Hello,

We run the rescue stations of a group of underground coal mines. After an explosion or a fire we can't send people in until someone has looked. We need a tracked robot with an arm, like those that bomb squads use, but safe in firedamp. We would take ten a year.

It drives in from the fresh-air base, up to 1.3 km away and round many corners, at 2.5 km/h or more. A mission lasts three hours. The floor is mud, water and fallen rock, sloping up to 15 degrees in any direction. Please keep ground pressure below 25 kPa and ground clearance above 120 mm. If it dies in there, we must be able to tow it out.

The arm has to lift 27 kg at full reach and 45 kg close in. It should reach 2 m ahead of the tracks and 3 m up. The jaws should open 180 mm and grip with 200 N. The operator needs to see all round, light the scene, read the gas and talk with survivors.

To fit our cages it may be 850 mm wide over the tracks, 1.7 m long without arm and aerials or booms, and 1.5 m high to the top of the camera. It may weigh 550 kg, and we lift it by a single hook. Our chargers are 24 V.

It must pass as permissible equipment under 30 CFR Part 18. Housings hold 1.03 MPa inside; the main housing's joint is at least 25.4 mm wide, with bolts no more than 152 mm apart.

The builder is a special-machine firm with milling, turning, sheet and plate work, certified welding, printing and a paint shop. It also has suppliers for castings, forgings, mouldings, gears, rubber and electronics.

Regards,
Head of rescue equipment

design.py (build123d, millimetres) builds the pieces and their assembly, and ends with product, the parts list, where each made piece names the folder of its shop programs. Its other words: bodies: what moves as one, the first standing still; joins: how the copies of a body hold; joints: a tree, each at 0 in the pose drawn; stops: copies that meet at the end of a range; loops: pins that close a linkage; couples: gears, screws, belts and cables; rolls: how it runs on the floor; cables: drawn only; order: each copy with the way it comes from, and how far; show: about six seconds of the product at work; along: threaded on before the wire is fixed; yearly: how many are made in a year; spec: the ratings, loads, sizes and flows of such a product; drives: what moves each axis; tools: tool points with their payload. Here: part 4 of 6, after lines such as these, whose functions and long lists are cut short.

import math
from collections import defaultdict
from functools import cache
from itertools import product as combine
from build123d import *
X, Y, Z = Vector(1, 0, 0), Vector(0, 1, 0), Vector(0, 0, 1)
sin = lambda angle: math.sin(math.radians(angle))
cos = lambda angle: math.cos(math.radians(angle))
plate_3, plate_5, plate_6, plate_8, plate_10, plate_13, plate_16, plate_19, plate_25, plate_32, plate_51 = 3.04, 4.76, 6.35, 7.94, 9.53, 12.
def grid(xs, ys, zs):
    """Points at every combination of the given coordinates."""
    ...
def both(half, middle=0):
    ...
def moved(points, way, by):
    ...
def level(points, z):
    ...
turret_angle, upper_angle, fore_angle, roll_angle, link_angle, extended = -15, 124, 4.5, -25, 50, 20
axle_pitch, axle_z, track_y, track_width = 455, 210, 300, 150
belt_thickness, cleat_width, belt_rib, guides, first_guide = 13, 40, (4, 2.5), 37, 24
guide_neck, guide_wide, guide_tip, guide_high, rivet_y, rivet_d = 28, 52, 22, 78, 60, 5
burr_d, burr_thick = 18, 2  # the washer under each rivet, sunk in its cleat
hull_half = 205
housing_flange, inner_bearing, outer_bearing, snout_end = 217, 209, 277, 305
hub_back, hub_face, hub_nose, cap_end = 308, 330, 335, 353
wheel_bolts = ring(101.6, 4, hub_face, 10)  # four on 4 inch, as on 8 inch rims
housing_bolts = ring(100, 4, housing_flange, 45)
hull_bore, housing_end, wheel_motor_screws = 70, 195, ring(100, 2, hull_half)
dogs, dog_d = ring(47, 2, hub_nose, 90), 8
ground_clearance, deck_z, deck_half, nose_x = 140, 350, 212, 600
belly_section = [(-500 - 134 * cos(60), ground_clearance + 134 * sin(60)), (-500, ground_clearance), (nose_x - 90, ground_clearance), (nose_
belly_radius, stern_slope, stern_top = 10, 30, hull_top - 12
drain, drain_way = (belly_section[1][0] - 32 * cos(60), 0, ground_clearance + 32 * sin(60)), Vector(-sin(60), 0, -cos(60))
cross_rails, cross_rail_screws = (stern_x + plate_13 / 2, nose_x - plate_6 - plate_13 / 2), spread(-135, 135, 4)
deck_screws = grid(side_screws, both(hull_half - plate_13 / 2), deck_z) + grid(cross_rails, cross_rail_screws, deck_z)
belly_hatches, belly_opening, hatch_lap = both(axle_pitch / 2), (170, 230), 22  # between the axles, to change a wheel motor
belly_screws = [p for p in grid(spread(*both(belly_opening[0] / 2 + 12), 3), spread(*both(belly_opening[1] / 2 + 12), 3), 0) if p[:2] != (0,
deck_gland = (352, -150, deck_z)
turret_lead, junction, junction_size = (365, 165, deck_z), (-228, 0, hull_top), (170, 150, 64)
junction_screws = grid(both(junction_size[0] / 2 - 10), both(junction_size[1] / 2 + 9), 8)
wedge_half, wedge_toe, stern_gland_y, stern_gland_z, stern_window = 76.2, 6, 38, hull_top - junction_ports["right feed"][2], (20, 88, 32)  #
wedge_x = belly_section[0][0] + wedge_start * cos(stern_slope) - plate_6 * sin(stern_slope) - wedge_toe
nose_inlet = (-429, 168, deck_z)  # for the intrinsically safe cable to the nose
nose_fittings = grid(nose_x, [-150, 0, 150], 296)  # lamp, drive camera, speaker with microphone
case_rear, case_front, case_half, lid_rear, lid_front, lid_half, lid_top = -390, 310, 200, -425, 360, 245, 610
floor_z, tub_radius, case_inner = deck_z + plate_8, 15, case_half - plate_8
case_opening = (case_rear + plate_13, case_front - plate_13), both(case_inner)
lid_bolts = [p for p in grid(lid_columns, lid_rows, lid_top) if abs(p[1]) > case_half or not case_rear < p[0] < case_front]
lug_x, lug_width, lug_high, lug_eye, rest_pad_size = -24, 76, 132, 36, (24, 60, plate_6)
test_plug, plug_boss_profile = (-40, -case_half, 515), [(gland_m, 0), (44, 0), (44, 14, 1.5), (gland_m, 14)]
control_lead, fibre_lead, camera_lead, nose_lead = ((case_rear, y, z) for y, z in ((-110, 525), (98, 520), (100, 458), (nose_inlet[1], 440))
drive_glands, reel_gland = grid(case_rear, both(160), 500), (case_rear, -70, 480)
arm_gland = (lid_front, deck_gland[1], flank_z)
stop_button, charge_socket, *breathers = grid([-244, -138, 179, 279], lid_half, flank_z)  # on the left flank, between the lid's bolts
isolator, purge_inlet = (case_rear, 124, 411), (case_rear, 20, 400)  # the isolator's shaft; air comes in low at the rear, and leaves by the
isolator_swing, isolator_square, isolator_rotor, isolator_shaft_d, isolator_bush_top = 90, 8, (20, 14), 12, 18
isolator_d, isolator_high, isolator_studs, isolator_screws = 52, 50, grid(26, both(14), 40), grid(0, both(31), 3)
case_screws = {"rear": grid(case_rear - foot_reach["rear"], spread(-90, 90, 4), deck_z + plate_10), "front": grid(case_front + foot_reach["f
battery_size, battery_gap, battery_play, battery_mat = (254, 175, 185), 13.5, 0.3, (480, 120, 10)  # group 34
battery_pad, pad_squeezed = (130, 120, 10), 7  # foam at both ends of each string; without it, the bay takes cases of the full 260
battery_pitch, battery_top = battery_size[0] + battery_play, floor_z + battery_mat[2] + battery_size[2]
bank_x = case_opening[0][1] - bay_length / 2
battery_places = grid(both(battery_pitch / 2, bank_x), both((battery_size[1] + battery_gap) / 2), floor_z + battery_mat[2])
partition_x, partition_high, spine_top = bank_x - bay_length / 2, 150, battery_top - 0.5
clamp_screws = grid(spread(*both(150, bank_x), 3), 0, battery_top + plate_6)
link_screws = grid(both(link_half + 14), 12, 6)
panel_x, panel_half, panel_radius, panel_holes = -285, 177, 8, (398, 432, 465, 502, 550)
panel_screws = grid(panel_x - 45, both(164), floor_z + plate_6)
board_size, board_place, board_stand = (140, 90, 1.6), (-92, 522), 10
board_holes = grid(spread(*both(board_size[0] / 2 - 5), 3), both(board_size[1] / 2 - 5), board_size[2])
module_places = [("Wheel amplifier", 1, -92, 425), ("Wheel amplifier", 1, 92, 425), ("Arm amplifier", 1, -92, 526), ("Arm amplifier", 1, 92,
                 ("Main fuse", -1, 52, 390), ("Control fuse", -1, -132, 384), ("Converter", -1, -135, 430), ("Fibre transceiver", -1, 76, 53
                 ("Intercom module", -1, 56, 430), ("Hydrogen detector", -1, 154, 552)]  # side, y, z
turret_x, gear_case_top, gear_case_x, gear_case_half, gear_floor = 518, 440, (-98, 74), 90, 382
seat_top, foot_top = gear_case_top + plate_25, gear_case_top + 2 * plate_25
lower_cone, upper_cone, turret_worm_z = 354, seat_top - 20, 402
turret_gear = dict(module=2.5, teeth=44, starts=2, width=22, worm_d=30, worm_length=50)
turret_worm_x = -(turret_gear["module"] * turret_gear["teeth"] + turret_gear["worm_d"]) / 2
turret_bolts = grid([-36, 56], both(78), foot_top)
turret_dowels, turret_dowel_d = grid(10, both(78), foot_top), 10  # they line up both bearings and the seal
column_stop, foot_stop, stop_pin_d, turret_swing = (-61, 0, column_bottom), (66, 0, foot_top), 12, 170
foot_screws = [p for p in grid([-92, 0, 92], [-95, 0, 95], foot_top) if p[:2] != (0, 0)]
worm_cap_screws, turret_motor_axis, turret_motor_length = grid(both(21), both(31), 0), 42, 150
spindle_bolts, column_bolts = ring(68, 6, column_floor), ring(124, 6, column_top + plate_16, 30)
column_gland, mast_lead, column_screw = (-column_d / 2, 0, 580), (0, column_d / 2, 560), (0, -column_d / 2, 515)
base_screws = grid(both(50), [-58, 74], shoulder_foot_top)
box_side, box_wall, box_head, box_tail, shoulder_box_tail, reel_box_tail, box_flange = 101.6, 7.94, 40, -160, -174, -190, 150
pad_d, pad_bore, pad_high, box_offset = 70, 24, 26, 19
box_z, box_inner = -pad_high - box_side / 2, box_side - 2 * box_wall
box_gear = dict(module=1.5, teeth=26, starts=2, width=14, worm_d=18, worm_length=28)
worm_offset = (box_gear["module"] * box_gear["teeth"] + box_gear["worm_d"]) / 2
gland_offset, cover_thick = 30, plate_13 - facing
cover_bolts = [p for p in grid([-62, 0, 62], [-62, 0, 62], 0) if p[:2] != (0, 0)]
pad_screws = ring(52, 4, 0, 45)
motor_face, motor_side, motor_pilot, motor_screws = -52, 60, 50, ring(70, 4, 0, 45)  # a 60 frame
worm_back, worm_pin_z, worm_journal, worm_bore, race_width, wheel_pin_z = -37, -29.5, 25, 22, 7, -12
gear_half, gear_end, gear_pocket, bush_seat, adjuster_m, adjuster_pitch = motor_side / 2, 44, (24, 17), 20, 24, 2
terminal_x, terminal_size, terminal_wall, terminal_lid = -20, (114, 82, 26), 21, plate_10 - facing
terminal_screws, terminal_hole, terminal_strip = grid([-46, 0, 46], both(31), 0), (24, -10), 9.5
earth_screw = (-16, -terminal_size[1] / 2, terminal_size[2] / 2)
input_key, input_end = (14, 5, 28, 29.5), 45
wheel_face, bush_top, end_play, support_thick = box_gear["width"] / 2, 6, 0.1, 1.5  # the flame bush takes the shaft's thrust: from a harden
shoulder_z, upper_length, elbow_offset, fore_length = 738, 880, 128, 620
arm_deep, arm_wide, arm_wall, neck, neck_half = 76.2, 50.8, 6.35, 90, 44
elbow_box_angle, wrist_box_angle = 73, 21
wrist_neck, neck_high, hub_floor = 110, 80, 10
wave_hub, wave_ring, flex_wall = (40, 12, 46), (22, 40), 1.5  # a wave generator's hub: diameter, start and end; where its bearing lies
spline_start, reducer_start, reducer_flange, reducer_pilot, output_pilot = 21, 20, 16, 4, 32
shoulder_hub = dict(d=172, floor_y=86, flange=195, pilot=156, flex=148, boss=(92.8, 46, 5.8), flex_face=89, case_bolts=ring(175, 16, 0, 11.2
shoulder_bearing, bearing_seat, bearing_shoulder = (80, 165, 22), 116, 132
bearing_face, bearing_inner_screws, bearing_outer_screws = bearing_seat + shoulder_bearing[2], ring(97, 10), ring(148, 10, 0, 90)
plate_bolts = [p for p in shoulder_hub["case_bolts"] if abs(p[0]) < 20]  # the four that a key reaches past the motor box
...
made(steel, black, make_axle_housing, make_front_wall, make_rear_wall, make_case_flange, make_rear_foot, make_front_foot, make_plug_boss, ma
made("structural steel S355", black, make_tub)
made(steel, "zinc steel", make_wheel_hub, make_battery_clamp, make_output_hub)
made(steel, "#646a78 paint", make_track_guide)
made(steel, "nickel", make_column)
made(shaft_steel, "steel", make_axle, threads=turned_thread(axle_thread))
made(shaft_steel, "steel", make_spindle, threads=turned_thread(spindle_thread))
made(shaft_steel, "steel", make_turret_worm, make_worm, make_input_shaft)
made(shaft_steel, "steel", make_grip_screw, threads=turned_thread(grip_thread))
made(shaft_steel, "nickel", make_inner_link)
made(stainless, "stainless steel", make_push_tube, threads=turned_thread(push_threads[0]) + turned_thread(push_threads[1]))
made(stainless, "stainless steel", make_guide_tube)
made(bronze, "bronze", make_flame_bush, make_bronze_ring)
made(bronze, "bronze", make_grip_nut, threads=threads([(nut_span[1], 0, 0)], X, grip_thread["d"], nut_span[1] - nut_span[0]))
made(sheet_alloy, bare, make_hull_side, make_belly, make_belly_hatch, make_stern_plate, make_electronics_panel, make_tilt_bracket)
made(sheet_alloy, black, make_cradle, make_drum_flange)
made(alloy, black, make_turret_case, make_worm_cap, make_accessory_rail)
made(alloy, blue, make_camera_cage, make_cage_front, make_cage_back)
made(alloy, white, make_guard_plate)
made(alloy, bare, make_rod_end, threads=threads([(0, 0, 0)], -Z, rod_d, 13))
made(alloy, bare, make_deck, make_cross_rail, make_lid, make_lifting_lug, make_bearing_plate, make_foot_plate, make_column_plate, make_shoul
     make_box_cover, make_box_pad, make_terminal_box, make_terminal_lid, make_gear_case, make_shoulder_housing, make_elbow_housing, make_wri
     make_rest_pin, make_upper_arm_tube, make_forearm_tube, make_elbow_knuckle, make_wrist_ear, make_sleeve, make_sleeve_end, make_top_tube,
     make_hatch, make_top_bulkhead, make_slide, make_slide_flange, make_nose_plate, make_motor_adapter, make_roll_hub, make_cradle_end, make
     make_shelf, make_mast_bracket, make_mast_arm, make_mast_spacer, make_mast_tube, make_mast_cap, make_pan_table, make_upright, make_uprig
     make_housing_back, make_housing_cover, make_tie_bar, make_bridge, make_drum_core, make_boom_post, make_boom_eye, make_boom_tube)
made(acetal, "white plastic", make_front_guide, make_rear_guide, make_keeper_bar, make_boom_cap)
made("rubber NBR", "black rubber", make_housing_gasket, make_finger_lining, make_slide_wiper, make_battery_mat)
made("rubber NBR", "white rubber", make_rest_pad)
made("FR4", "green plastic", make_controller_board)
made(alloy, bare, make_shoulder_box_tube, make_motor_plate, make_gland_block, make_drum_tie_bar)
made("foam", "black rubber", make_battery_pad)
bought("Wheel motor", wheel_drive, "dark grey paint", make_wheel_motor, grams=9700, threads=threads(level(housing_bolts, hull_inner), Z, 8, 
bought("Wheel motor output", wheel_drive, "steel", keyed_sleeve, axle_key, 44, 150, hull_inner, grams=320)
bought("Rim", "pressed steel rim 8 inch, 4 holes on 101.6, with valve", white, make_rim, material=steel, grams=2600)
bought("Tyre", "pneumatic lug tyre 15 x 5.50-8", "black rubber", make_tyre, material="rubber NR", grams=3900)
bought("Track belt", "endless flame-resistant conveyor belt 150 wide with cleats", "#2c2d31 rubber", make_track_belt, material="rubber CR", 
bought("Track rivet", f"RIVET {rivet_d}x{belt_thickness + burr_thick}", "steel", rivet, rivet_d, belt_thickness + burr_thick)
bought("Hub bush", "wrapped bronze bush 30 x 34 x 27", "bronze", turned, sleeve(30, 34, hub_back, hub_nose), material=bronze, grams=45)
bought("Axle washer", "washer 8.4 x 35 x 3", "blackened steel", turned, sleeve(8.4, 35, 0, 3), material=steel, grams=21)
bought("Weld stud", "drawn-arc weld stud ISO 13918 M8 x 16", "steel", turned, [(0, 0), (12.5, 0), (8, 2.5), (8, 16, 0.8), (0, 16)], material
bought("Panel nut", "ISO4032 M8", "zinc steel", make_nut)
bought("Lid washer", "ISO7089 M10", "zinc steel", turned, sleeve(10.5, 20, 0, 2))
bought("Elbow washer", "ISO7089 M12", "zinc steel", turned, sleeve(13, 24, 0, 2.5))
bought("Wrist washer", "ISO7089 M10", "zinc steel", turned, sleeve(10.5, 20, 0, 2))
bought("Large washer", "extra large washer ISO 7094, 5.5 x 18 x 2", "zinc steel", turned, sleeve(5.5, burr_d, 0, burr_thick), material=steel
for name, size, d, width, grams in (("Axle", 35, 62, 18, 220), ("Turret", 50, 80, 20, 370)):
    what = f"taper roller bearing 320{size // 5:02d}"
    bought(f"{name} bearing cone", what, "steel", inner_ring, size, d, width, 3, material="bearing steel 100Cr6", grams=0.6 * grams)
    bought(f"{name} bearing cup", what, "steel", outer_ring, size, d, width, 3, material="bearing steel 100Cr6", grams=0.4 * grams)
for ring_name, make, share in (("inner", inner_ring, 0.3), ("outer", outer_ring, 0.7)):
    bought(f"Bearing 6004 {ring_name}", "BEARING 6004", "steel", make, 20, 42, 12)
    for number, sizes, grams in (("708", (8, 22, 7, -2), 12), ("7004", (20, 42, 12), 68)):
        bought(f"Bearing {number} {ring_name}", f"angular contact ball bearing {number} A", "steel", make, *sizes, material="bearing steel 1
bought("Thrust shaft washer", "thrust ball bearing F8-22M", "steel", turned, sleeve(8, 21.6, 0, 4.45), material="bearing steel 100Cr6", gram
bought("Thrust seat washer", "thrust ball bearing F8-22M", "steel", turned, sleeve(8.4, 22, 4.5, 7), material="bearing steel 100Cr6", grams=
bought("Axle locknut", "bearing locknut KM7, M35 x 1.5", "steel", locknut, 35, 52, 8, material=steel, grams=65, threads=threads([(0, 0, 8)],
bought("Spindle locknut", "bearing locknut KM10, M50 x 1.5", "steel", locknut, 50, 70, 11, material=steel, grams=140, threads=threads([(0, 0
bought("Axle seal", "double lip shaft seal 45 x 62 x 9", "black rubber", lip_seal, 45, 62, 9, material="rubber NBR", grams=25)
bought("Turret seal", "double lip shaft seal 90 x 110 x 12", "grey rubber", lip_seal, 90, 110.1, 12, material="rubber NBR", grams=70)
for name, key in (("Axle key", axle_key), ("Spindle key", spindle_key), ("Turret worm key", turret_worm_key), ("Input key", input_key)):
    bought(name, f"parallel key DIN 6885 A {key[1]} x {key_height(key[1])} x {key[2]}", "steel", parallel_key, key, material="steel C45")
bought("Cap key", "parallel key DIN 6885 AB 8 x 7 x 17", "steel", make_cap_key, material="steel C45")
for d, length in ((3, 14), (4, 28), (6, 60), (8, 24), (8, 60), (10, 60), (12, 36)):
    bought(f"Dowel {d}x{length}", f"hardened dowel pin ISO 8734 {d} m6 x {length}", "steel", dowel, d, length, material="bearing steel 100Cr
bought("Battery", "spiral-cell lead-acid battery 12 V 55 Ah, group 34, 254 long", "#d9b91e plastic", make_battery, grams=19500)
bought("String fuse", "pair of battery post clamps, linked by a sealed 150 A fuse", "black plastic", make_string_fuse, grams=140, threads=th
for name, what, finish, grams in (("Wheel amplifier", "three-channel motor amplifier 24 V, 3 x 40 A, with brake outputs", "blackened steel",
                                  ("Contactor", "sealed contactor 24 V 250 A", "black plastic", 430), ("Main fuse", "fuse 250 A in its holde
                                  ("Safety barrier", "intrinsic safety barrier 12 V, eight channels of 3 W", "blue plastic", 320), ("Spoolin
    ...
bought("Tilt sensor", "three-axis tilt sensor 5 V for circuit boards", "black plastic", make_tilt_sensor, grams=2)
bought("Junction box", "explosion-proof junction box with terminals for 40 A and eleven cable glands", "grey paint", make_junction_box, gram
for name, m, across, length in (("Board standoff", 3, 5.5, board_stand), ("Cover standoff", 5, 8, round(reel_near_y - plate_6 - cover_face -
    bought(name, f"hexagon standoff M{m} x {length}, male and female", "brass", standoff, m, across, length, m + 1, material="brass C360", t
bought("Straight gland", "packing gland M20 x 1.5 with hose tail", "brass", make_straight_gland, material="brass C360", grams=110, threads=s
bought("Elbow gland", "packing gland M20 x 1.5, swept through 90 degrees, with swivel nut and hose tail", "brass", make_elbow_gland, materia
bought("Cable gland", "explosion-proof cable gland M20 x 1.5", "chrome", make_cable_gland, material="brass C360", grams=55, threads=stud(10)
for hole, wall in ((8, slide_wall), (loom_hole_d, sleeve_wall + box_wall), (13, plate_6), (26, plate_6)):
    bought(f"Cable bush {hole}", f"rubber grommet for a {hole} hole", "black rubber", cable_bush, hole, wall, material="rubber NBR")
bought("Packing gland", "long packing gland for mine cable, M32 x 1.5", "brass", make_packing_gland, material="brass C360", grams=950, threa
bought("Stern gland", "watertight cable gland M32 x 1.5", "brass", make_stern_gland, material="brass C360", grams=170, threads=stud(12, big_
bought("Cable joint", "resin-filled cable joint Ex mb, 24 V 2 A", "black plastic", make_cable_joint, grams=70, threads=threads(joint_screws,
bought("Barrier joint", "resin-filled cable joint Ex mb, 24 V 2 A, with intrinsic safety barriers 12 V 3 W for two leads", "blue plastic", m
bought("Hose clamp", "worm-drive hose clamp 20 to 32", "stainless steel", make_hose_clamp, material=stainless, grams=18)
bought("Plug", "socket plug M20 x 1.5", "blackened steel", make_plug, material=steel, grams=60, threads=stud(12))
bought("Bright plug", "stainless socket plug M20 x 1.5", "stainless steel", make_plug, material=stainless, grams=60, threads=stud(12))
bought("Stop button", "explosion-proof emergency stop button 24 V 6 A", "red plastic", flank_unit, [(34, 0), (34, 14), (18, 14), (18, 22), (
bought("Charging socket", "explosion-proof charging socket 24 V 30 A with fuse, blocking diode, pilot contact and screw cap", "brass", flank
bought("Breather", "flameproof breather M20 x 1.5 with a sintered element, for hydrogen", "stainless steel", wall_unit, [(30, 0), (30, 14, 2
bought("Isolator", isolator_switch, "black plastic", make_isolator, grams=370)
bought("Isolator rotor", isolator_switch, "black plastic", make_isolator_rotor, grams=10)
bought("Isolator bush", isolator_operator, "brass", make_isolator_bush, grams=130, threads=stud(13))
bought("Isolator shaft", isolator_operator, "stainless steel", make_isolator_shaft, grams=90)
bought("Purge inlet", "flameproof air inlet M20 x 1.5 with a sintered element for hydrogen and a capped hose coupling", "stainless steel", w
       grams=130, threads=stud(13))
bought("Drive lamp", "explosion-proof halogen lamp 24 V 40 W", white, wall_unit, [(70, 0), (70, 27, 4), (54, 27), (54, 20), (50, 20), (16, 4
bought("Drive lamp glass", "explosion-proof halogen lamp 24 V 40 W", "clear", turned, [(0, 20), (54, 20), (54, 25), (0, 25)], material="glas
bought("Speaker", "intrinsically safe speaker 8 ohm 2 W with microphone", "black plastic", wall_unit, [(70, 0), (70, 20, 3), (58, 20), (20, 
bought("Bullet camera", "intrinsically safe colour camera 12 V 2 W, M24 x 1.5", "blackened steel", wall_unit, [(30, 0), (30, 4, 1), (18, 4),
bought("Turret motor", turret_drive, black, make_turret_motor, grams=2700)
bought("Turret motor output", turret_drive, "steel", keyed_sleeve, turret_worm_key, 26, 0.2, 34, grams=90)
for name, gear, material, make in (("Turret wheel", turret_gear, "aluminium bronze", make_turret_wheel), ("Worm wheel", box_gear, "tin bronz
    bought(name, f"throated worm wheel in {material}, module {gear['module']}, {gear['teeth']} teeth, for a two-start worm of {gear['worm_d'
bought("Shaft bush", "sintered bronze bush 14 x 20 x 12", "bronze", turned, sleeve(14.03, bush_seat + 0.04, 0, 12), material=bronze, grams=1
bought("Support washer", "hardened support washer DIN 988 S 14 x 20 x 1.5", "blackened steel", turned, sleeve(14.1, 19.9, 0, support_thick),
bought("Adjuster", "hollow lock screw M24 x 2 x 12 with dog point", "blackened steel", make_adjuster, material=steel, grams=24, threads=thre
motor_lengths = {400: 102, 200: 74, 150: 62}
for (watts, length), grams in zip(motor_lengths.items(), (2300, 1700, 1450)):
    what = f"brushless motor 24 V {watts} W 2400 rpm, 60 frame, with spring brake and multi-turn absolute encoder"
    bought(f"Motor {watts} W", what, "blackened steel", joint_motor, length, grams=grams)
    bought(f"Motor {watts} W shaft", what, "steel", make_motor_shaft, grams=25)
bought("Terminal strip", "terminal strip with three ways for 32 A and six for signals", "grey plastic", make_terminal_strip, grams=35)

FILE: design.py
# Strain wave gears of the high-torque series; each works under its limits for average and for repeated peak torque, and at 185 rpm its wave generator lasts over 20,000 hours
reducers = {"shoulder": (shoulder_hub, 160, "gear set, size 58", (1573, 2392), (1850, 700, 2150)),
            "elbow": (elbow_hub, 160, "unit, size 45, light, with crossed roller bearing", (819, 1147), (2500, 1750, 920)),
            "wrist": (wrist_hub, 120, "unit, size 40, light, with crossed roller bearing", (586, 802), (1650, 1150, 700))}  # ratio, kind, N m, and the grams of case, output and input
for name, (hub, ratio, kind, (average, peak), grams) in reducers.items():
    name, what = f"{name.capitalize()} reducer", f"strain wave {kind}, {ratio}:1, {average} N m average, {peak} N m peak"
    if hub is shoulder_hub:
        bought(name, what, "blackened steel", make_circular_spline, grams=grams[0])
        bought(f"{name} output", what, "steel", make_flexspline, grams=grams[1])
    else:
        bought(name, what, "aluminium", reducer_case, hub, grams=grams[0])
        bought(f"{name} output", what, "steel", reducer_flange_out, hub, grams=grams[1], threads=threads(level(hub["bolts"], hub["face"]), Z, hub["m"], 1.5 * hub["m"] + 2))
    bought(f"{name} input", what, "steel", wave_generator, hub, grams=grams[2])
for name, sizes, grams in (("inner", (shoulder_bearing[0], 123.8, bearing_inner_screws), 1080), ("outer", (124.2, shoulder_bearing[1] - 0.03, bearing_outer_screws), 1530)):
    bought(f"Shoulder bearing {name}", "sealed crossed roller bearing RU124 G, 80 x 165 x 22", "steel", shoulder_race, *sizes, material="bearing steel 100Cr6", grams=grams)
servo = "encapsulated hollow-shaft gear motor 24 V 10 W, 375:1, 5 N m and 11 N m peak, with absolute encoder and crossed roller bearing"
bought("Hollow gearmotor", servo, "blackened steel", make_servo, grams=560, threads=threads(servo_screws, Z, 4, 9) + threads(level(servo_screws, -servo_length), -Z, 4, 9))
bought("Hollow gearmotor output", servo, "steel", make_servo_output, grams=190, threads=threads(level(servo_bolts, servo_nose), Z, 5, 12))
roll_drive = "explosion-proof hollow-shaft gear motor 24 V 40 W, 375:1, with spring brake and absolute encoder"
bought("Roll gearmotor", roll_drive, "blackened steel", make_roll_motor, grams=1250, threads=threads(servo_screws, Z, 4, 9) + threads(level(servo_screws, -roll_length), -Z, 4, 9))
bought("Roll gearmotor output", roll_drive, "steel", make_roll_motor_output, grams=290)
bought("Roll bearing outer", "sealed crossed roller bearing RU66, 35 x 95 x 15", "steel", make_roll_bearing_outer, material="bearing steel 100Cr6", grams=390)
bought("Roll bearing inner", "sealed crossed roller bearing RU66, 35 x 95 x 15", "steel", make_roll_bearing_inner, material="bearing steel 100Cr6", grams=230, threads=threads(level(inner_screws, roll_bearing[2]), Z, 4, roll_bearing[2]))
for name, ratio in (("Extension", 5), ("Grip", 43)):
    what = f"explosion-proof gear motor 24 V 40 W, planetary {ratio}:1, with multi-turn absolute encoder and thrust bearing"
    bought(f"{name} motor", what, "blackened steel", make_small_motor, grams=640, threads=threads(small_motor_screws, Z, 4, 8))
    bought(f"{name} motor output", what, "steel", make_small_motor_output, grams=25)
bought("Lead screw", "lead screw Tr10 x 2 with nut", "steel", make_lead_screw, material=stainless, grams=130)
bought("Lead nut", "lead screw Tr10 x 2 with nut", "bronze", turned, [(10.1, 0), (26, 0, 0.5), (26, 30, 0.5), (rod_d, 30), (rod_d, 20), (10.1, 20)], material=bronze, grams=110, threads=threads([(0, 0, 30)], Z, rod_d, 10))
bought("Rod bush", "bronze bush 16 x 20 x 12 with wiper", "bronze", turned, sleeve(rod_d + 0.3, 20.05, -12, 0), material=bronze, grams=12)
bought("Latch", "T-handle plunger latch for accessories", "stainless steel", make_latch, material=stainless, grams=90)
bought("Gas meter", "intrinsically safe multi-gas monitor 12 V 1 W", "#2a2b33 plastic", make_gas_meter, grams=1100, threads=threads(moved(meter_screws, Z, plate_3), -Z, 5, 10) + threads(moved(hoop_screws, X, -plate_5), X, 5, 10))
bought("Slip ring", "explosion-proof slip ring 18 x 2 A", "stainless steel", make_slip_ring, grams=650)
bought("Slip ring rotor", "explosion-proof slip ring 18 x 2 A", "steel", turned, sleeve(8, 11.95, -20, servo_length + servo_nose + plate_10), grams=20)  # in one with the tube for its leads
bought("Zoom camera", "explosion-proof 26 x zoom camera 12 V 5 W", "grey paint", make_zoom_camera, grams=1100, threads=threads(camera_screws, -Z, 4, 9))
bought("Mast lamp", "explosion-proof halogen spot lamp 24 V 40 W", "aluminium", make_mast_lamp, grams=450, threads=threads([(0, 0, x) for x, _, _ in lamp_screws], -Y, 5, 10))
bought("Mast lamp glass", "explosion-proof halogen spot lamp 24 V 40 W", "clear", make_mast_lamp_glass, material="glass", grams=27)
bought("Zoom camera glass", "explosion-proof 26 x zoom camera 12 V 5 W", "clear", turned, [(0, 104), (64, 104), (64, 110), (0, 110)], material="glass", grams=48)
bought("Rear camera", "intrinsically safe colour camera 12 V 2 W with mounting ear", black, make_rear_camera, grams=320)
bought("Rotary joint", "fibre optic rotary joint", "stainless steel", make_rotary_joint, grams=160)
bought("Rotary joint rotor", "fibre optic rotary joint", "stainless steel", turned, [(0, -0.7), (14, -0.7), (14, 20), (0, 20)], grams=20)
bought("Traverse", "explosion-proof linear actuator 24 V 10 W, stroke 140", "aluminium", make_traverse, grams=520, threads=threads([(0, 0, 0)], -Z, 6, 14) + threads([(0, 0, drum_tie_length)], Z, 6, 14))
bought("Traverse carriage", "explosion-proof linear actuator 24 V 10 W, stroke 140", "aluminium", make_traverse_carriage, grams=55)
bought("Fibre eye", "polished alumina trumpet eyelet, throat 10, flared on R30", "white plastic", make_fibre_eye, grams=24)
bought("Slip clutch", "sealed non-sparking slip clutch 3 N m, bore 14 with keyway", "stainless steel", make_slip_clutch, grams=270)
bought("Slip clutch hub", "sealed non-sparking slip clutch 3 N m, bore 14 with keyway", "steel", keyed_sleeve, input_key, 24, 12, 48, grams=75)
bought("Drum sensor", "intrinsically safe proximity switch 8 V, unshielded, range 8 mm, M16 x 1.5", "stainless steel", wall_unit, [(22, 0), (22, 6, 1), (14, 6), (14, 24, 1), (0, 24)], 16, 22.5, grams=50, threads=stud(13, 16))
bought("Fibre", "armoured optical fibre 1.9 mm, 1500 m, as a wound pack", "#f0503c plastic", turned, sleeve(drum_core, 2 * drum_r - 10, drum_start, drum_start + drum_length), material="TPU", grams=4500)
bought("Flex hose", "reinforced rubber hose 22 bore", "black rubber", make_flex_hose, material="rubber EPDM", grams=60)
bought("Ferrule", "swaged sleeve for 3 mm wire rope", "aluminium", turned, sleeve(lanyard_d + 0.1, 8, 0, ferrule_length), material=alloy, grams=2)
bought("Fibre plug", "rugged ST fibre connector with boot", "black plastic", turned, fibre_plug_profile, grams=8)

# Screws are class 10.9 in zinc flake. They, the locknuts and the push tube are set in threadlocker, which also seals those in the hull.
screw_kinds = {"Cap screw": "ISO4762", "Bolt": "ISO4017", "Button screw": "ISO7380", "Countersunk screw": "ISO10642", "Set screw": "ISO4026"}


@cache
def shape(name):
    return makers[name]()


# ---------------------------------------------------------------- where each copy goes, and in which order

places, bodies, joins, joints, couples, loops, stops, drives = defaultdict(list), defaultdict(list), [], [], [], [], [], []


def frame(origin=(0, 0, 0), z=Z, x=None):
    return Plane(tuple(origin), x_dir=x, z_dir=z).location


class Bench:
    """A frame in which pieces of one body are placed, and the steps that put them together."""

    def __init__(self, place, body, steps=None):
        self.place, self.body, self.steps = place, body, [] if steps is None else steps

    def at(self, place=Location(), body=None):
        """The same steps, in another frame or on another body."""
        return Bench(self.place * place, body or self.body, self.steps)

    def aside(self, place=Location(), body=None):
        """A group that is built by itself."""
        return Bench(self.place * place, body or self.body)

    def point(self, point=(0, 0, 0)):
        return [round(v, 4) for v in (self.place * Pos(*point)).position]

    def way(self, way):
        return [round(v, 6) for v in (self.place * Pos(*way)).position - self.place.position]

    def copy(self, piece, place=Location(), body=None):
        places[piece].append(self.place * place)
        bodies[body or self.body].append(f"{piece}-{len(places[piece])}")
        return bodies[body or self.body][-1]

    def step(self, copies, way=Z, travel=250, **words):
        moves = {} if not self.steps or {"path", "in_place"} & set(words) else {"from": self.way(way), "travel": travel}
        self.steps.append({"put": list(copies), **moves, **words})
        return copies

    def put(self, piece, place=Location(), way=Z, travel=250, body=None, **words):
        return self.step([self.copy(piece, place, body)], way, travel, **words)[0]

    def each(self, piece, spots, way=Z, travel=250):
        return self.step([self.copy(piece, spot) for spot in spots], way, travel)

    def unit(self, fixed, moving, body, place=Location(), way=Z, travel=250):
        """A bought unit or bearing: its fixed part here, its moving part on body."""
        return self.step([self.copy(fixed, place), self.copy(moving, place, body)], way, travel)

    def add(self, name, group, way=Z, travel=400, **words):
        self.steps.append({"group": name, "steps": group.steps})
        self.step([f"@{name}"], way, travel, **words)

    def screws(self, kind, m, length, points, way=Z):
        name = f"{kind} M{m}x{length}"
        bought(name, f"{screw_kinds[kind]} M{m}x{length}", "zinc steel", screw, screw_kinds[kind], m, length)
        return self.each(name, [frame(p, way) for p in points], way, length + 10)

    def gland(self, point, way, toward=None):
        """A gland with its hose clamp; returns the frames of its inner end and its mouth."""
        here = self.at(frame(point, way, toward))
        mouth = frame((gland_reach, 0, gland_rise), X, Y) if toward else Pos(0, 0, gland_length)
        gland = here.put("Elbow gland" if toward else "Straight gland", travel=30)
        join("clamp", gland, here.at(mouth).put("Hose clamp", Pos(0, 0, -9), travel=20))
        return here.at(frame((0, 0, -10), -Z)), here.at(mouth)

    def cable_gland(self, point, way):
        here = self.at(frame(point, way))
        here.put("Cable gland", travel=30)
        return here.at(frame((0, 0, -10), -Z)), here.at(Pos(0, 0, cable_gland_length))

    def via(self, *points):
        """Corners of a cable's way."""
        return [(self.body, Vector(self.point(p))) for p in points]

    def joint(self, name, on, axis=Z, point=(0, 0, 0), kind="hinge", **words):
        joints.append({"name": name, "type": kind, "on": on, "moves": words.pop("moves", name), "at": self.point(point), "axis": self.way(axis), **words})


def join(how, first, *others):
    joins.extend([first, other, how] for other in others)


def drive(joint, motor, rated, peak, speed, brake=True, **words):
    drives.append({"joint": joint, "by": list(motor), "rated": rated, "peak": peak, "speed": speed, "brake": brake, **words})


ALONG_X, ALONG_Y, AGAINST_Y = frame(z=X, x=Y), frame(z=Y, x=X), frame(z=-Y, x=X)
robot = Bench(Location(), "chassis")
ends, boxes = {}, {}

# Hull, with its six motors
belly = robot.put("Belly")
sides = [robot.put("Hull side", Pos(0, side * (hull_half - plate_13 / 2), 0), Y * side) for side in (-1, 1)]
stern = robot.at(Pos(belly_section[0][0], 0, belly_section[0][1]) * Rot(0, -stern_slope, 0))
rails = [robot.put("Cross rail", Pos(x, 0, 0)) for x in cross_rails]
stern_plate = stern.put("Stern plate")
join("weld", belly, *sides, stern_plate, rails[1])
wedge = robot.at(Pos(wedge_x, 0, stern_gland_z))
join("weld", stern_plate, *sides, rails[0], wedge.put("Gland block"))
for rail in rails:
    join("weld", rail, *sides)
robot.put("Plug", frame(drain, drain_way), drain_way, 30)
stations = {f"{hand} {place} wheel": robot.at(frame((x, 0, axle_z), Y * side, X * -side)) for hand, side in (("right", -1), ("left", 1)) for place, x in (("rear", -axle_pitch), ("middle", 0), ("front", axle_pitch))}

rims, tyres = {}, {}
for name, station in stations.items():
    path = [station.way(Z * -8), [160 if "rear" in name else -1, 0, 0], [0, 0, 300]]
    motor = station.step([station.copy("Wheel motor"), station.copy("Wheel motor output", body=name)], path=path)
    station.screws("Countersunk screw", 6, 25, wheel_motor_screws)
    cartridge = station.aside()
    housing = cartridge.put("Axle housing")
    outer = cartridge.unit("Axle bearing cup", "Axle bearing cone", name, Pos(0, 0, outer_bearing))
    inner = cartridge.unit("Axle bearing cup", "Axle bearing cone", name, frame((0, 0, inner_bearing + 18), -Z), -Z)
    join("press", housing, outer[0], inner[0], cartridge.put("Axle seal", Pos(0, 0, snout_end - 9)))
    turning = cartridge.at(body=name)
    axle = turning.put("Axle")
    turning.put("Axle locknut", Pos(0, 0, inner_bearing - 8), -Z)
    join("press", axle, outer[1], inner[1], turning.put("Axle key", way=X, travel=80))
    station.add(f"{name} cartridge", cartridge)
    station.screws("Cap screw", 8, 40, housing_bolts)
    hub = station.aside(body=name)
    join("press", hub.put("Wheel hub"), hub.put("Hub bush"))
    station.add(f"{name} hub", hub)
    turning = station.at(body=name)
    turning.put("Cap key", way=X, travel=80)
    cap = station.aside(body=name)
    join("press", cap.put("Lockout cap"), *cap.each("Dowel 8x24", [Pos(x, y, z - 11.8) for x, y, z in dogs], -Z))
    station.add(f"{name} cap", cap)
    turning.put("Axle washer", Pos(0, 0, cap_end))
    turning.screws("Cap screw", 8, 20, [(0, 0, cap_end + 3)])
    rims[name] = turning.put("Rim")
    turning.screws("Bolt", 12, 16, level(wheel_bolts, hub_face + 3.5))
    robot.joint(name, "chassis", Y, station.point((0, 0, track_y)))
    drive(name, motor, 70, 140, 257)

# The tyres are on their rims, slack, when the tracks go over them, and are then pumped up; here they are put in last
for hand, side in (("right", -1), ("left", 1)):
    track = robot.aside(Pos(0, side * track_y, 0))
    belt = track.put("Track belt")
    track_guides = [track.at(spot).put("Track guide", travel=30) for spot in guide_places()]
    for spot in guide_places():
        track.at(spot).each("Large washer", [Pos(0, y, plate_3 - belt_thickness - burr_thick) for y in both(rivet_y)], -Z, 15)
    rivets = track.step([track.copy("Track rivet", spot * Pos(0, y, plate_3)) for spot in guide_places() for y in both(rivet_y)])
    for k, copy in enumerate(rivets):
        join("stake", copy, belt, track_guides[k // 2])
    robot.add(f"{hand} track", track, Y * side)
    for name in (name for name in stations if hand in name):
        tyres[name] = stations[name].put("Tyre", body=name, in_place="opened")
        join("press", rims[name], tyres[name])
    for place in ("middle", "rear"):
        couples.append({"follows": f"{hand} {place} wheel", "drive": f"{hand} front wheel", "between": [tyres[f"{hand} front wheel"], tyres[f"{hand} {place} wheel"]], "belt": belt})

for x in belly_hatches:
    underside = robot.at(Pos(x, 0, ground_clearance))
    underside.put("Belly hatch", Pos(0, 0, plate_6))
    underside.screws("Countersunk screw", 5, 12, belly_screws, -Z)
deck = robot.aside()
deck.put("Deck")
under = deck.at(frame(junction, -Z, X))
under.put("Junction box")
under.screws("Cap screw", 6, 20, junction_screws)
robot.add("deck", deck)
robot.screws("Countersunk screw", 6, 30, deck_screws)
robot.unit("Drive lamp", "Drive lamp glass", "chassis", frame(nose_fittings[0], X), X)
robot.put("Bullet camera", frame(nose_fittings[1], X), X)
robot.put("Speaker", frame(nose_fittings[2], X), X)
stern_glands = [frame((0, y, 0), -X) for y in both(stern_gland_y)]
wedge.each("Stern gland", stern_glands, -X, 30)
ends["deck"], ends["turret lead"] = robot.gland(deck_gland, Z), robot.cable_gland(turret_lead, Z)
ends["nose inlet"] = robot.cable_gland(nose_inlet, Z)

# Main enclosure, electronics and batteries
case = robot.aside()
tub = case.put("Tub")
walls = [case.put("Rear wall", Pos(case_rear, 0, 0), -X), case.put("Front wall", Pos(case_front - plate_13, 0, 0), X)]
partition, spine = case.put("Battery stop"), case.put("Spine")
plug_place = frame(test_plug, -Y)
join("weld", tub, *walls, partition, spine, case.put("Plug boss", plug_place, -Y))
for copy in case.each("Weld stud", [Pos(p) for p in level(panel_screws, floor_z)]):
    join("weld", copy, tub)
join("weld", spine, partition, walls[1])
join("weld", walls[0], case.put("Rear foot", way=-X))
join("weld", walls[1], case.put("Front foot", way=X))
join("weld", case.put("Case flange"), tub, *walls)
robot.add("enclosure", case)
robot.screws("Cap screw", 8, 25, case_screws["rear"] + case_screws["front"])
panel = robot.aside()
join("press", panel.put("Electronics panel"), *panel.each("Cable bush 26", [panel_place(-1, 0, z) for z in panel_holes], -X))
for name, side, y, z in module_places:
    module = panel.at(panel_place(side, y, z))
    module.put(name)
    module.screws("Cap screw", 4, 8, module_screws(name))
switch = panel.at(panel_place(-1, *isolator[1:]))
switch.unit("Isolator", "Isolator rotor", "isolator")
switch.screws("Cap screw", 4, 8, isolator_screws)
board = panel.at(panel_place(-1, *board_place))
board.each("Board standoff", [Pos(x, y, 0) for x, y, _ in board_holes])
board = board.at(Pos(0, 0, board_stand))
circuit = board.aside()
join("glue", circuit.put("Controller board"), circuit.put("Tilt sensor", Pos(0, 0, board_size[2]), travel=30))
board.add("controller board", circuit)
board.screws("Cap screw", 3, 8, board_holes)
robot.add("electronics", panel)
robot.each("Panel nut", [Pos(p) for p in panel_screws])
join("glue", tub, *robot.each("Battery mat", [Pos(bank_x, y, floor_z) for _, y, _ in battery_places[:2]]))
for side in (-1, 1):
    join("glue", tub, robot.put("Battery mat", frame((bank_x, side * case_inner, floor_z + tub_radius + 1 + battery_mat[1] / 2), Y * -side, X), Y * -side, 40))
for wall, x, way in ((partition, partition_x, X), (walls[1], case_opening[0][1], -X)):
    join("glue", wall, *robot.each("Battery pad", [frame((x, y, floor_z + battery_mat[2] + 6 + battery_pad[1] / 2), way, Y) for _, y, _ in battery_places[:2]], way, 40))
batteries = [robot.put("Battery", Pos(p), travel=300) for p in battery_places]
robot.put("Battery clamp")
robot.screws("Cap screw", 6, 20, clamp_screws)
for hand, rear, front, (_, y, _) in zip(("right", "left"), batteries[:2], batteries[2:], battery_places):
    link = robot.aside(Pos(bank_x, y, battery_top))
    join("clamp", link.put("String fuse"), rear, front)
    link.screws("Cap screw", 5, 25, link_screws, Y)
    robot.add(f"{hand} battery link", link)
packing_glands = [frame(p, -X, Z) for p in drive_glands]
robot.each("Packing gland", packing_glands, -X, 60)
robot.put("Plug", plug_place * Pos(0, 0, plug_boss_profile[-1][1]), -Y, 60)
for piece, point in (("Stop button", stop_button), ("Charging socket", charge_socket), *(("Breather", p) for p in breathers)):
    robot.put(piece, frame(point, Y, X), Y, 90)
ends["to reel"], ends["to arm"] = robot.gland(reel_gland, -X), robot.gland(arm_gland, X, -Z)
ends["control lead"], ends["fibre lead"], ends["camera lead"], ends["nose lead"] = (robot.cable_gland(point, -X) for point in (control_lead, fibre_lead, camera_lead, nose_lead))
handle = robot.at(frame(isolator, -X, -Y))
handle_stop = handle.unit("Isolator bush", "Isolator shaft", "isolator", travel=70)
handle.joint("isolator", "chassis", range=[0, isolator_swing])
stops += [{"joint": "isolator", "at": at, "between": handle_stop} for at in (0, isolator_swing)]
robot.put("Purge inlet", frame(purge_inlet, -X), -X, 30)
lid = robot.aside()
plate, lug = lid.put("Lid"), lid.put("Lifting lug", Pos(lug_x, 0, lid_top))
join("weld", plate, lug)
join("glue", lug, lid.put("Rest pad", Pos(lug_x, 0, lid_top + lug_high)))
robot.add("lid", lid)
robot.each("Lid washer", [Pos(p) for p in lid_bolts])
robot.screws("Bolt", 10, 35, moved(lid_bolts, Z, 2))

# Turret: built upside down on its spindle; shims under the worm's cap set its end play, and are left out
nose = robot.at(Pos(turret_x, 0, 0))
turret = nose.at(Rot(0, 0, turret_angle), "turret")
gear = nose.aside()
spinning = gear.at(Rot(0, 0, turret_angle), "turret")
spindle = spinning.put("Spindle")
foot = gear.aside()
plate, foot_pin = foot.put("Foot plate"), foot.put("Dowel 12x36", Pos(*foot_stop[:2], seat_top))
join("press", plate, foot_pin, foot.put("Turret seal", Pos(0, 0, foot_top - 12)))
gear.add("turret foot", foot, -Z)
# The upper cup and the dowels are pressed into their plate on the bench; a sleeve through the plate's bore then presses the cone onto the spindle
seat = gear.aside()
plate = seat.put("Bearing plate")
upper = seat.unit("Turret bearing cup", "Turret bearing cone", "turret", Pos(0, 0, upper_cone))
join("press", plate, upper[0], *seat.each("Dowel 10x60", [Pos(p) for p in level(turret_dowels, gear_case_top - 15)]))
gear.add("turret bearing seat", seat, -Z)
join("press", spindle, upper[1], spinning.put("Spindle key", path=[spinning.way(X * 6), spinning.way(Z * -120)]))
gear.screws("Cap screw", 8, 40, foot_screws)
wheel = spinning.put("Turret wheel", Pos(0, 0, turret_worm_z), -Z)
gear_case = gear.put("Turret case", way=-Z)
lower = gear.unit("Turret bearing cup", "Turret bearing cone", "turret", frame((0, 0, lower_cone + 20), -Z), -Z)
join("press", gear_case, lower[0])
join("press", spindle, lower[1])
spinning.put("Spindle locknut", Pos(0, 0, lower_cone - 11), -Z)
worming = gear.at(frame((turret_worm_x, 0, turret_worm_z), Y, X) * Rot(0, 0, worm_ratio(turret_gear) * turret_angle), "turret worm")
worm = worming.put("Turret worm", travel=230, lead=worm_lead(turret_gear), at=worming.point())
for side in (-1, 1):
    join("press", worm, gear.at(worm_cap_place(side)).unit("Bearing 7004 outer", "Bearing 7004 inner", "turret worm", Pos(0, 0, -12))[1])
join("press", worm, worming.put("Turret worm key", way=X, travel=15))
gear.at(worm_cap_place(-1)).put("Worm cap")
gear.at(worm_cap_place(-1)).screws("Cap screw", 5, 16, level(worm_cap_screws, plate_6))
ends["turret motor"] = gear.at(worm_cap_place(1))
motor = gear.step([ends["turret motor"].copy("Turret motor"), worming.copy("Turret motor output", Pos(0, 0, gear_case_half))], Y)
ends["turret motor"].screws("Cap screw", 5, 18, level(worm_cap_screws, 8))
nose.add("turret gear", gear)
nose.screws("Cap screw", 12, 160, turret_bolts)
nose.joint("turret", "chassis", Z, (0, 0, foot_top), range=list(both(turret_swing, -turret_angle)))
worming.joint("turret worm", "chassis")
couples.append({"follows": "turret worm", "drive": "turret", "ratio": worm_ratio(turret_gear), "between": [worm, wheel]})
drive("turret", motor, 400, 600, 10)
column = turret.aside()
tube, column_pin = column.put("Column"), column.put("Dowel 12x36", Pos(Vector(column_stop) - Z * 12), -Z)
join("press", tube, column_pin)
column.screws("Button screw", 6, 12, [column_screw], -Y)
turret.add("column", column)
stops += [{"joint": "turret", "at": at, "between": [column_pin, foot_pin]} for at in both(turret_swing, -turret_angle)]
turret.screws("Cap screw", 10, 35, spindle_bolts)
ends["column"], ends["mast lead"] = turret.gland(column_gland, -X, (Y + Z).normalized()), turret.cable_gland(mast_lead, Y)
turret.put("Column plate")
turret.screws("Countersunk screw", 10, 30, column_bolts)


def motor_box(name, bench, hand, tube, tail, watts, tail_gland, head_gland, tail_side=-1, output=None):
    """An explosion-proof box with its motor and greased worm stage, put on from behind the hub. Returns the motor's two parts.
    tail_side: the tail's gland lies on the wheel's side (-1) or on the worm's (1)."""
    box, middle, rotor, shaft_body = bench.aside(), -hand * box_offset, f"{name} rotor", output or f"{name} input"
    end = lambda x, way: frame((x, middle, box_z), X * way, Y * hand)
    top = frame((terminal_x, middle - box_side / 2, box_z), -Y, X)
    shell, pad = box.put(tube), box.put("Box pad")
    join("weld", shell, pad, box.put("Box flange", end(box_head, 1), X), box.put("Box flange", end(tail, -1), -X), box.put("Terminal box", top, -Y))
    axis = frame((0, -hand * worm_offset, box_z), X, Y * hand)
    cartridge = box.aside()
    gear_case = cartridge.put("Gear case", Pos(0, 0, box_z) * Rot(90 + 90 * hand, 0, 0))
    join("press", gear_case, cartridge.put("Shaft bush", Pos(0, 0, box_z - gear_half), -Z))
    motor = cartridge.unit(f"Motor {watts} W", f"Motor {watts} W shaft", rotor, axis, -X)
    worming = cartridge.at(axis)
    worming.screws("Cap screw", 4, 16, level(motor_screws, motor_face - 8), -Z)
    worming.unit("Thrust seat washer", "Thrust shaft washer", rotor, frame((0, 0, worm_back), -Z))
    pressed = worming.aside()  # the worm stands on the anvil for its bearing, whose outer ring then slides into the gear case
    worm = pressed.put("Worm", body=rotor)
    join("press", worm, pressed.unit("Bearing 708 outer", "Bearing 708 inner", rotor, Pos(0, 0, worm_journal), travel=30)[1])
    worming.add(f"{name} worm", pressed)
    join("press", worm, worming.put("Dowel 3x14", frame((-7, 0, worm_pin_z), X), -X, 60, rotor))
    worming.put("Adjuster", Pos(0, 0, worm_journal + race_width), travel=30)
    wheel = cartridge.put("Worm wheel", Pos(0, 0, box_z) * Rot(0, 0, -90 * hand), Y * hand, 80, shaft_body)
    cartridge.put("Support washer", Pos(0, 0, box_z + wheel_face - support_thick), travel=40, body=shaft_body)
    box.add(f"{name} motor", cartridge, -X)
    join("press", box.put("Flame bush"), pad, gear_case)
    turning = box.at(body=shaft_body)
    shaft = turning.put("Input shaft")
    join("press", wheel, turning.put("Dowel 4x28", frame((-14, 0, box_z + wheel_pin_z), X), X, 120))
    join("press", shaft, turning.put("Input key", way=X, travel=20))
    for which, way, x, side, toward in (("head", 1, box_head + plate_19, -1, head_gland), ("tail", -1, tail - plate_19, tail_side, tail_gland)):
        lid, corner = box.at(end(x, way)), Vector(-side, -way * hand) * gland_offset
        lid.put("Box cover", Rot(0, 0, math.degrees(math.atan2(corner.Y, corner.X)) - 45), travel=40)
        lid.screws("Cap screw", 8, 30, level(cover_bolts, cover_thick))
        point = corner + Z * cover_thick
        ends[f"{name} {which}"] = lid.cable_gland(point, Z) if toward == "cable" else lid.gland(point, Z, None if toward is None else Vector(cos(toward), sin(toward)))
    terminals = box.at(top)
    terminals.put("Terminal strip", Pos(0, terminal_strip, 0))
    terminals.screws("Cap screw", 4, 12, [(0, terminal_strip, 6)])
    terminals.screws("Cap screw", 4, 8, [earth_screw], -Y)
    terminals.put("Terminal lid", Pos(0, 0, terminal_size[2]))
    terminals.screws("Cap screw", 6, 20, level(terminal_screws, terminal_size[2] + terminal_lid))
    bench.add(f"{name} box", box, -Z)
    bench.screws("Button screw" if output else "Cap screw", 6, 25, level(pad_screws, plate_13 if output else hub_floor))
    box.at(axis).joint(rotor, bench.body)
    couples.append({"follows": rotor, "drive": shaft_body, "ratio": -hand * worm_ratio(box_gear), "between": [worm, wheel]})
    boxes[name] = box.at(Pos(0, 0, box_z)), hand, tail, tail_side, motor_face - motor_lengths[watts]
    return motor


def wave_drive(name, floor, box_words):
    """A motor box under a hub's floor, with the wave generator on its shaft. Returns the motor's two parts and the wave generator."""
    motor = motor_box(name, floor, *box_words)
    turning = floor.at(body=f"{name} input")
    wave = turning.put(f"{name.capitalize()} reducer input")
    turning.put("Large washer", Pos(0, 0, wave_hub[2]))
    turning.screws("Cap screw", 5, 12, [(0, 0, wave_hub[2] + burr_thick)])
    return motor, wave


def arm_axis(name, hub, up, link, motor, wave, flexspline, limits, ratings):
    ratio = reducers[name][1]
    hub.joint(name, hub.body, up, (0, 0, neck_high), moves=link, range=limits)
    hub.joint(f"{name} input", hub.body)
    couples.append({"follows": f"{name} input", "drive": name, "ratio": -ratio * up.Z, "between": [wave, flexspline], "unit": True})
    drive(name, motor, *ratings)


def arm_joint(name, hub, box_turn, link_turn, link, box_words, limits, ratings):
    """Motor box and strain wave unit on a hub's housing. Returns the frame of the next link on the output."""
    output = hub.at(Rot(0, 0, link_turn), link)
    motor, wave = wave_drive(name, hub.at(Rot(0, 0, box_turn)), box_words)
    _, flexspline = hub.step([hub.copy(f"{name.capitalize()} reducer"), output.copy(f"{name.capitalize()} reducer output")])
    hub.screws("Cap screw", 8, 35, level(reducers[name][0]["case_bolts"], reducer_start + reducer_flange))
    arm_axis(name, hub, -Z, link, motor, wave, flexspline, limits, ratings)
    return output


# Shoulder and upper arm; the arm's ratings take 60% for the worm stage (friction 0.1) and 80% for the strain wave gear, and the amplifiers hold each peak under the gear's
# Forward, the rest pin meets the column; backward, with the turret straight, the tube lands on the lug's pad 5 degrees short of level
shoulder_place = Pos(0, shoulder_hub["floor_y"], shoulder_z) * AGAINST_Y
head = turret.aside()
base = head.put("Shoulder foot")
riser = head.put("Shoulder housing", shoulder_place), head.put("Riser", way=-X)
shelf = head.put("Shelf", way=-X)
join("weld", base, *riser)
join("weld", shelf, riser[1], head.put("Mast bracket"))
turret.add("shoulder case", head)
turret.screws("Cap screw", 10, 30, base_screws)
shoulder = turret.at(shoulder_place)
output = shoulder.at(Rot(0, 0, upper_angle), "upper arm")
pinned = output.aside()
join("press", pinned.put("Output hub"), *pinned.each("Dowel 8x24", [Pos(x, y, z - 12.5) for x, y, z in ear_dowels]))
pinned.step([shoulder.copy("Shoulder bearing outer", Pos(0, 0, bearing_seat)), pinned.copy("Shoulder bearing inner", Pos(0, 0, bearing_seat))])
pinned.screws("Cap screw", 5, 25, level(bearing_inner_screws, bearing_face - 5.4))
output.add("output hub", pinned)
shoulder.screws("Cap screw", 5, 30, level([p for k, p in enumerate(bearing_outer_screws) if k % 5 != 1], bearing_face - 5.4))
flexspline = output.put("Shoulder reducer output", way=-Z)
output.screws("Cap screw", 14, 20, level(shoulder_hub["flex_bolts"], flex_face - shoulder_hub["boss"][2]), -Z)
shoulder.put("Shoulder reducer", way=-Z)
shoulder.screws("Cap screw", 10, 35, level(spline_bolts, spline_start), -Z)
driver = shoulder.aside()
driver.put("Motor plate")
motor, wave = wave_drive("shoulder", driver, (-1, "Shoulder box tube", shoulder_box_tail, 400, -60, 180))
shoulder.add("shoulder drive", driver, -Z)
shoulder.screws("Cap screw", 10, 60, plate_bolts, -Z)
arm_axis("shoulder", shoulder, Z, "upper arm", motor, wave, flexspline, [-30 - upper_angle, 180 - upper_angle], (1570, 2390, 6.9))
cap = shoulder.aside()
join("press", cap.put("Shoulder cap"), cap.put("Bronze ring"))
shoulder.add("shoulder cap", cap)
shoulder.screws("Cap screw", 5, 40, moved(cap_screws, Z, -5.5))
upper_arm = turret.at(Pos(0, 0, shoulder_z) * Rot(0, -upper_angle, 0), "upper arm")
elbow_place = Pos(upper_length, elbow_hub["floor_y"], -elbow_offset) * ALONG_Y
link = output.aside()
ear = link.put("Shoulder ear")
tube = Bench(upper_arm.place, "upper arm", link.steps)
bar, housing = tube.put("Upper arm tube", Pos(root_end, 0, 0), X), tube.put("Elbow housing", elbow_place, X)
join("weld", bar, ear, housing, tube.put("Rest pin", frame((rest_pin_x, 0, -arm_deep / 2), -Z), -Z))
for side in (-1, 1):
    tube.screws("Bolt", 10, 16, [(root_screw_x, 0, side * root_half)], Z * side)
output.add("upper arm", link)
output.screws("Cap screw", 10, 40, level(shoulder_hub["bolts"], ear_z + plate_25 - 6.4))
ends["upper inlet"] = upper_arm.gland((upper_inlet_x, 0, -arm_deep / 2), -Z)
ends["upper outlet"] = upper_arm.gland((upper_outlet_x, -arm_wide / 2, 0), -Y)
upper_arm.put("Bright plug", frame(upper_plug, -Y), -Y, 30)

# Elbow and forearm
bent = upper_angle - fore_angle
output = arm_joint("elbow", upper_arm.at(elbow_place), upper_angle - elbow_box_angle, bent, "forearm", (1, "Right box tube", box_tail, 200, -5, 0, 1), [bent - 180, bent + 30], (790, 1140, 6.9))
forearm = upper_arm.at(Pos(upper_length, 0, -elbow_offset) * Rot(0, bent, 0), "forearm")
wrist_place = Pos(fore_length, wrist_hub["floor_y"], 0) * ALONG_Y
link = output.aside()
knuckle = link.put("Elbow knuckle")
tube = Bench(forearm.place, "forearm", link.steps)
bar, housing = tube.put("Forearm tube", Pos(knuckle_end, 0, 0), X), tube.put("Wrist housing", wrist_place, X)
join("weld", bar, knuckle, housing)
tube.screws("Bolt", 8, 12, [(knuckle_screw_x, 6, neck_half)])
output.add("forearm", link)
output.each("Elbow washer", [Pos(p) for p in level(elbow_hub["bolts"], elbow_hub["face"] + plate_16)])
output.screws("Cap screw", 12, 35, level(elbow_hub["bolts"], elbow_hub["face"] + plate_16 + 2.5))

# Wrist: the sleeve, with the extension's drive above it
output = arm_joint("wrist", forearm.at(wrist_place), fore_angle - wrist_box_angle, fore_angle, "sleeve", (-1, "Left box tube", box_tail, 200, None, -10, 1), [fore_angle - 105, fore_angle + 105], (580, 780, 9.2))
wrist = forearm.at(Pos(fore_length, 0, 0) * Rot(0, fore_angle, 0), "sleeve")
link = wrist.aside()
outer = link.put("Sleeve")
upper = link.put("Top tube")
wall = link.put("Top wall", way=X)
can_place = frame((top_wall_end, 0, can_z), X, Z)
can = link.put("Camera can", can_place, X)
on_output = Bench(output.place, "sleeve", link.steps)
closure, ear = link.put("Sleeve end", way=-X), on_output.put("Wrist ear")
join("weld", outer, upper, closure, ear)
join("weld", upper, wall, link.put("Top flange", frame((top_start, 0, top_z), -X, -Y), -X))
join("weld", wall, can)
can_face = link.at(can_place * Pos(0, 0, can_end - top_wall_end))
join("press", can, can_face.put("Rod bush", Pos(rod_z - can_z, 0, 0)))
can_face.put("Bullet camera", Pos(arm_camera_z, 0, 0))
join("press", outer, link.put(f"Cable bush {loom_hole_d}", frame((*loom_hole, box_side / 2 - sleeve_wall), -Z), path=[link.way(Z * -20), link.way(X * 400)]))
link.put("Barrier joint", frame(Vector(top_joint) - Y * box_wall, -Y, X), -X)
link.screws("Button screw", 4, 16, joint_holes(top_joint, X), Y)
push = link.aside()
push.put("Top bulkhead", frame((nut_stop - bulkhead, 0, top_z), X, Z))
screwing = push.at(frame((nut_stop - bulkhead, 0, rod_z), X, Z))
motor = screwing.unit("Extension motor", "Extension motor output", "extension screw", way=-Z)
screwing.screws("Cap screw", 4, 12, level(small_motor_screws, bulkhead - 4.5))
lead = screwing.step([screwing.copy("Lead screw", body="extension screw"), screwing.copy("Lead nut", Pos(0, 0, bulkhead + extended), "slide")], travel=300)
join("glue", motor[1], lead[0])  # the flat carries the torque, retaining compound the pull
screwing.put("Push tube", Pos(0, 0, push_start - nut_stop + bulkhead), body="slide")
link.add("extension drive", push, -X, 450)
for side in (-1, 1):
    link.screws("Button screw", 5, 16, grid(nut_stop - bulkhead / 2, side * box_side / 2, both(bulkhead_pitch / 2, top_z)), Y * side)
back = link.at(frame((top_start - plate_13, 0, top_z), -X, -Y))
back.put("Top cover")
back.screws("Cap screw", 6, 25, top_cover_screws)
link.put("Rod end", frame((rod_end_start, 0, rod_z), X, Z), X, body="slide")
wrist.add("sleeve", link, Y)
ear_back = box_side / 2 - wrist_hub["floor_y"] + plate_16
output.each("Wrist washer", [Pos(p) for p in level(wrist_hub["bolts"], ear_back)])
output.screws("Cap screw", 10, 45, level(wrist_hub["bolts"], ear_back + 2))
wrist.joint("extension", "sleeve", X, (sleeve_end, 0, 0), "slide", moves="slide", range=[-extended, stroke - extended])
screwing.joint("extension screw", "sleeve")
couples.append({"follows": "extension screw", "drive": "extension", "ratio": -360 / 2, "between": lead, "unit": True})
stops += [{"joint": "extension", "at": -extended, "between": [lead[1], "Top bulkhead-1"]}, {"joint": "extension", "at": stroke - extended, "between": [lead[1], can]}]
drive("extension", motor, 700, 1400, 20, False)

# The slide, on greased guides, and its nose with the roll and grip drives
slide = wrist.aside(body="slide")
tube = slide.put("Slide")
join("weld", tube, slide.put("Slide flange", way=X))
join("glue", outer, slide.put("Slide wiper", way=-X, travel=400, body="sleeve"))
slide.put("Front guide", way=-X, travel=400, body="sleeve")
slide.put("Rear guide", way=-X)
for side in (-1, 1):
    slide.screws("Countersunk screw", 4, 10, level(slide_screws, side * collar_side / 2), Z * side)
join("press", tube, slide.put("Cable bush 8", frame(grip_camera_lead, Y), Y, 10))
slide.put("Barrier joint", frame(Vector(slide_joint) - Y * slide_wall, -Y, X), -X)
slide.screws("Countersunk screw", 4, 12, joint_holes(slide_joint, X), Y)
wrist.add("slide", slide, X, 450)
wrist.screws("Button screw", 6, 10, collar_screws[0], -Z)
wrist.screws("Button screw", 6, 10, collar_screws[1], Y)
tip = wrist.aside(body="slide")
gripper = tip.at(Rot(roll_angle, 0, 0), "gripper")
tip.put("Nose plate")
roll_motor = tip.step([tip.copy("Roll gearmotor", Pos(nose_back, 0, 0) * ALONG_X), gripper.copy("Roll gearmotor output", Pos(nose_back, 0, 0) * ALONG_X)], -X)
tip.at(ALONG_X).screws("Countersunk screw", 4, 12, level(servo_screws, roll_bearing_x - 1))
tip.step([tip.copy("Roll bearing outer", Pos(roll_bearing_x, 0, 0) * ALONG_X), gripper.copy("Roll bearing inner", Pos(roll_bearing_x, 0, 0) * ALONG_X)], X)
tip.at(ALONG_X).screws("Cap screw", 4, 16, level(outer_screws, roll_face - 4.4))
tip.put("Bullet camera", frame(grip_camera, X), X, 60)
gripping = tip.aside(Pos(grip_motor_face, 0, 0) * ALONG_X)
gripping.put("Motor adapter")
grip_motor = gripping.step([gripping.copy("Grip motor"), gripping.copy("Grip motor output", Rot(0, 0, roll_angle), "grip screw")], -Z)
gripping.screws("Cap screw", 4, 10, level(small_motor_screws, 3.5))
tip.add("grip motor", gripping, -X)
tip.at(ALONG_X).screws("Cap screw", 4, 16, level(servo_screws, grip_motor_face), -Z)
hub = gripper.at(Pos(roll_face, 0, 0) * ALONG_X)
hub.put("Roll hub")
hub.screws("Cap screw", 4, 25, level(inner_screws, 14))
hand = gripper.aside()
palm = hand.put("Palm")
hand.unit("Thrust seat washer", "Thrust shaft washer", "grip screw", Pos(thrust_x, 0, 0) * ALONG_X, -X)
nut = hand.put("Grip nut", Pos(nut_x, 0, 0), Y, body="grip nut")
grip_screw = hand.put("Grip screw", ALONG_X, -X, body="grip screw")
join("press", nut, *hand.at(body="grip nut").each("Dowel 6x60", [frame((nut_x, -30, z), Y) for z in both(nut_pin_z)], Y))
linings = {}

for name, turn in (("upper", 0), ("lower", 180)):
    jaw = hand.at(Rot(turn, 0, 0))
    links = {}
    for kind, (x, z) in (("inner", inner_pivot), ("outer", outer_pivot)):
        along = Vector(cos(link_angle), 0, sin(link_angle))
        links[kind] = [jaw.put(f"{kind.capitalize()} link", frame((x, y, z), -Y, along), Y * math.copysign(1, y), body=f"{name} {kind} link") for y in (-palm_thick / 2 - 0.3, palm_thick / 2 + 0.3 + plate_10)]
        jaw.joint(f"{name} {kind} link", "gripper", -Y, (x, 0, z), range=[shut_angle - link_angle, 0])
    finger = jaw.aside(body=f"{name} finger")
    bare_finger, linings[name] = finger.put("Finger"), finger.put("Finger lining", way=-Z, travel=40)
    join("glue", bare_finger, linings[name])
    jaw.add(f"{name} finger", finger, X)
    for kind, (x, z) in (("inner", inner_pivot), ("outer", outer_pivot)):
        pins = jaw.at(body=f"{name} {kind} link").each("Dowel 8x60", [frame((x + u, -30, z + v), Y) for u, v in ((0, 0), link_reach)], Y)
        for plate in links[kind]:
            join("press", plate, *pins)
    far = lambda pivot: (pivot[0] + link_reach[0], 0, pivot[1] + link_reach[1])
    jaw.joint(f"{name} finger", f"{name} inner link", -Y, far(inner_pivot), range=[0, link_angle - shut_angle])
    loops.append({"between": [f"{name} finger", f"{name} outer link"], "at": jaw.point(far(outer_pivot)), "axis": jaw.way(Y)})
    loops.append({"type": "slot", "between": [f"{name} inner link", "grip nut"], "at": jaw.point((nut_x, 0, nut_pin_z)), "axis": jaw.way(Y), "along": jaw.way((cos(link_angle + lever_angle), 0, sin(link_angle + lever_angle)))})
wrist.add("nose", tip, X)
wrist.at(body="slide").screws("Cap screw", 6, 25, moved(nose_screws, X, -3), X)
wrist.at(body="slide").screws("Cap screw", 8, 30, [(nose_face, 0, rod_z)], X)
gripper = wrist.at(Rot(roll_angle, 0, 0), "gripper")
gripper.add("hand", hand, X)
gripper.screws("Cap screw", 5, 60, moved(palm_screws, X, -palm_sink), X)
wrist.joint("twist", "slide", X, (roll_face, 0, 0), moves="gripper")
gripper.joint("grip", "gripper", X, (nut_x, 0, 0), "slide", moves="grip nut", range=[-grip_stroke, 0])
gripper.joint("grip screw", "gripper", X, (thrust_x, 0, 0))
couples.append({"follows": "grip screw", "drive": "grip", "ratio": -360 / grip_thread["pitch"], "between": [grip_screw, nut]})
stops += [{"joint": "grip", "at": -grip_stroke, "between": list(linings.values())}, {"joint": "grip", "at": 0, "between": [nut, palm]}]
drive("twist", roll_motor, 30, 55, 48)
drive("grip", grip_motor, 3200, 4500, 2, False, **{"with": "twist"})

# What the sleeve carries
hatch = wrist.at(Pos(hatch_x, 0, top_z + box_side / 2))
hatch.put("Hatch")
hatch.screws("Cap screw", 5, 16, level(hatch_screws, plate_10))
ends["hatch rear"], ends["hatch front"] = hatch.gland(hatch_glands[0], Z, -X), hatch.gland(hatch_glands[1], Z, Vector(cos(125), sin(125)))
wrist.put("Accessory rail", way=-Z)
wrist.screws("Cap screw", 6, 20, moved(rail_screws, Z, 16.2 - rail_size[2]), -Z)
wrist.put("Cradle", way=-Y)
wrist.screws("Button screw", 5, 8, cradle_screws, -Y)
meter = wrist.aside()
meter.put("Gas meter")
meter.put("Cradle end", way=X)
meter.screws("Button screw", 5, 12, hoop_screws, X)
wrist.add("gas meter", meter)
wrist.screws("Button screw", 5, 12, meter_screws, -Z)
wrist.put("Latch", frame(Vector(latch_screws[0]) + Z * 15, -Y, X), -Y)
wrist.screws("Cap screw", 5, 12, moved(latch_screws, Y, -5), -Y)
wrist.put("Guard plate", way=-Y)
wrist.screws("Button screw", 3, 8, guard_screws, -Y)

# Mast, with pan and tilt
mast = turret.aside()
spacer = mast.put("Mast spacer")
pole = mast.at(Pos(mast_x, mast_y, 0))
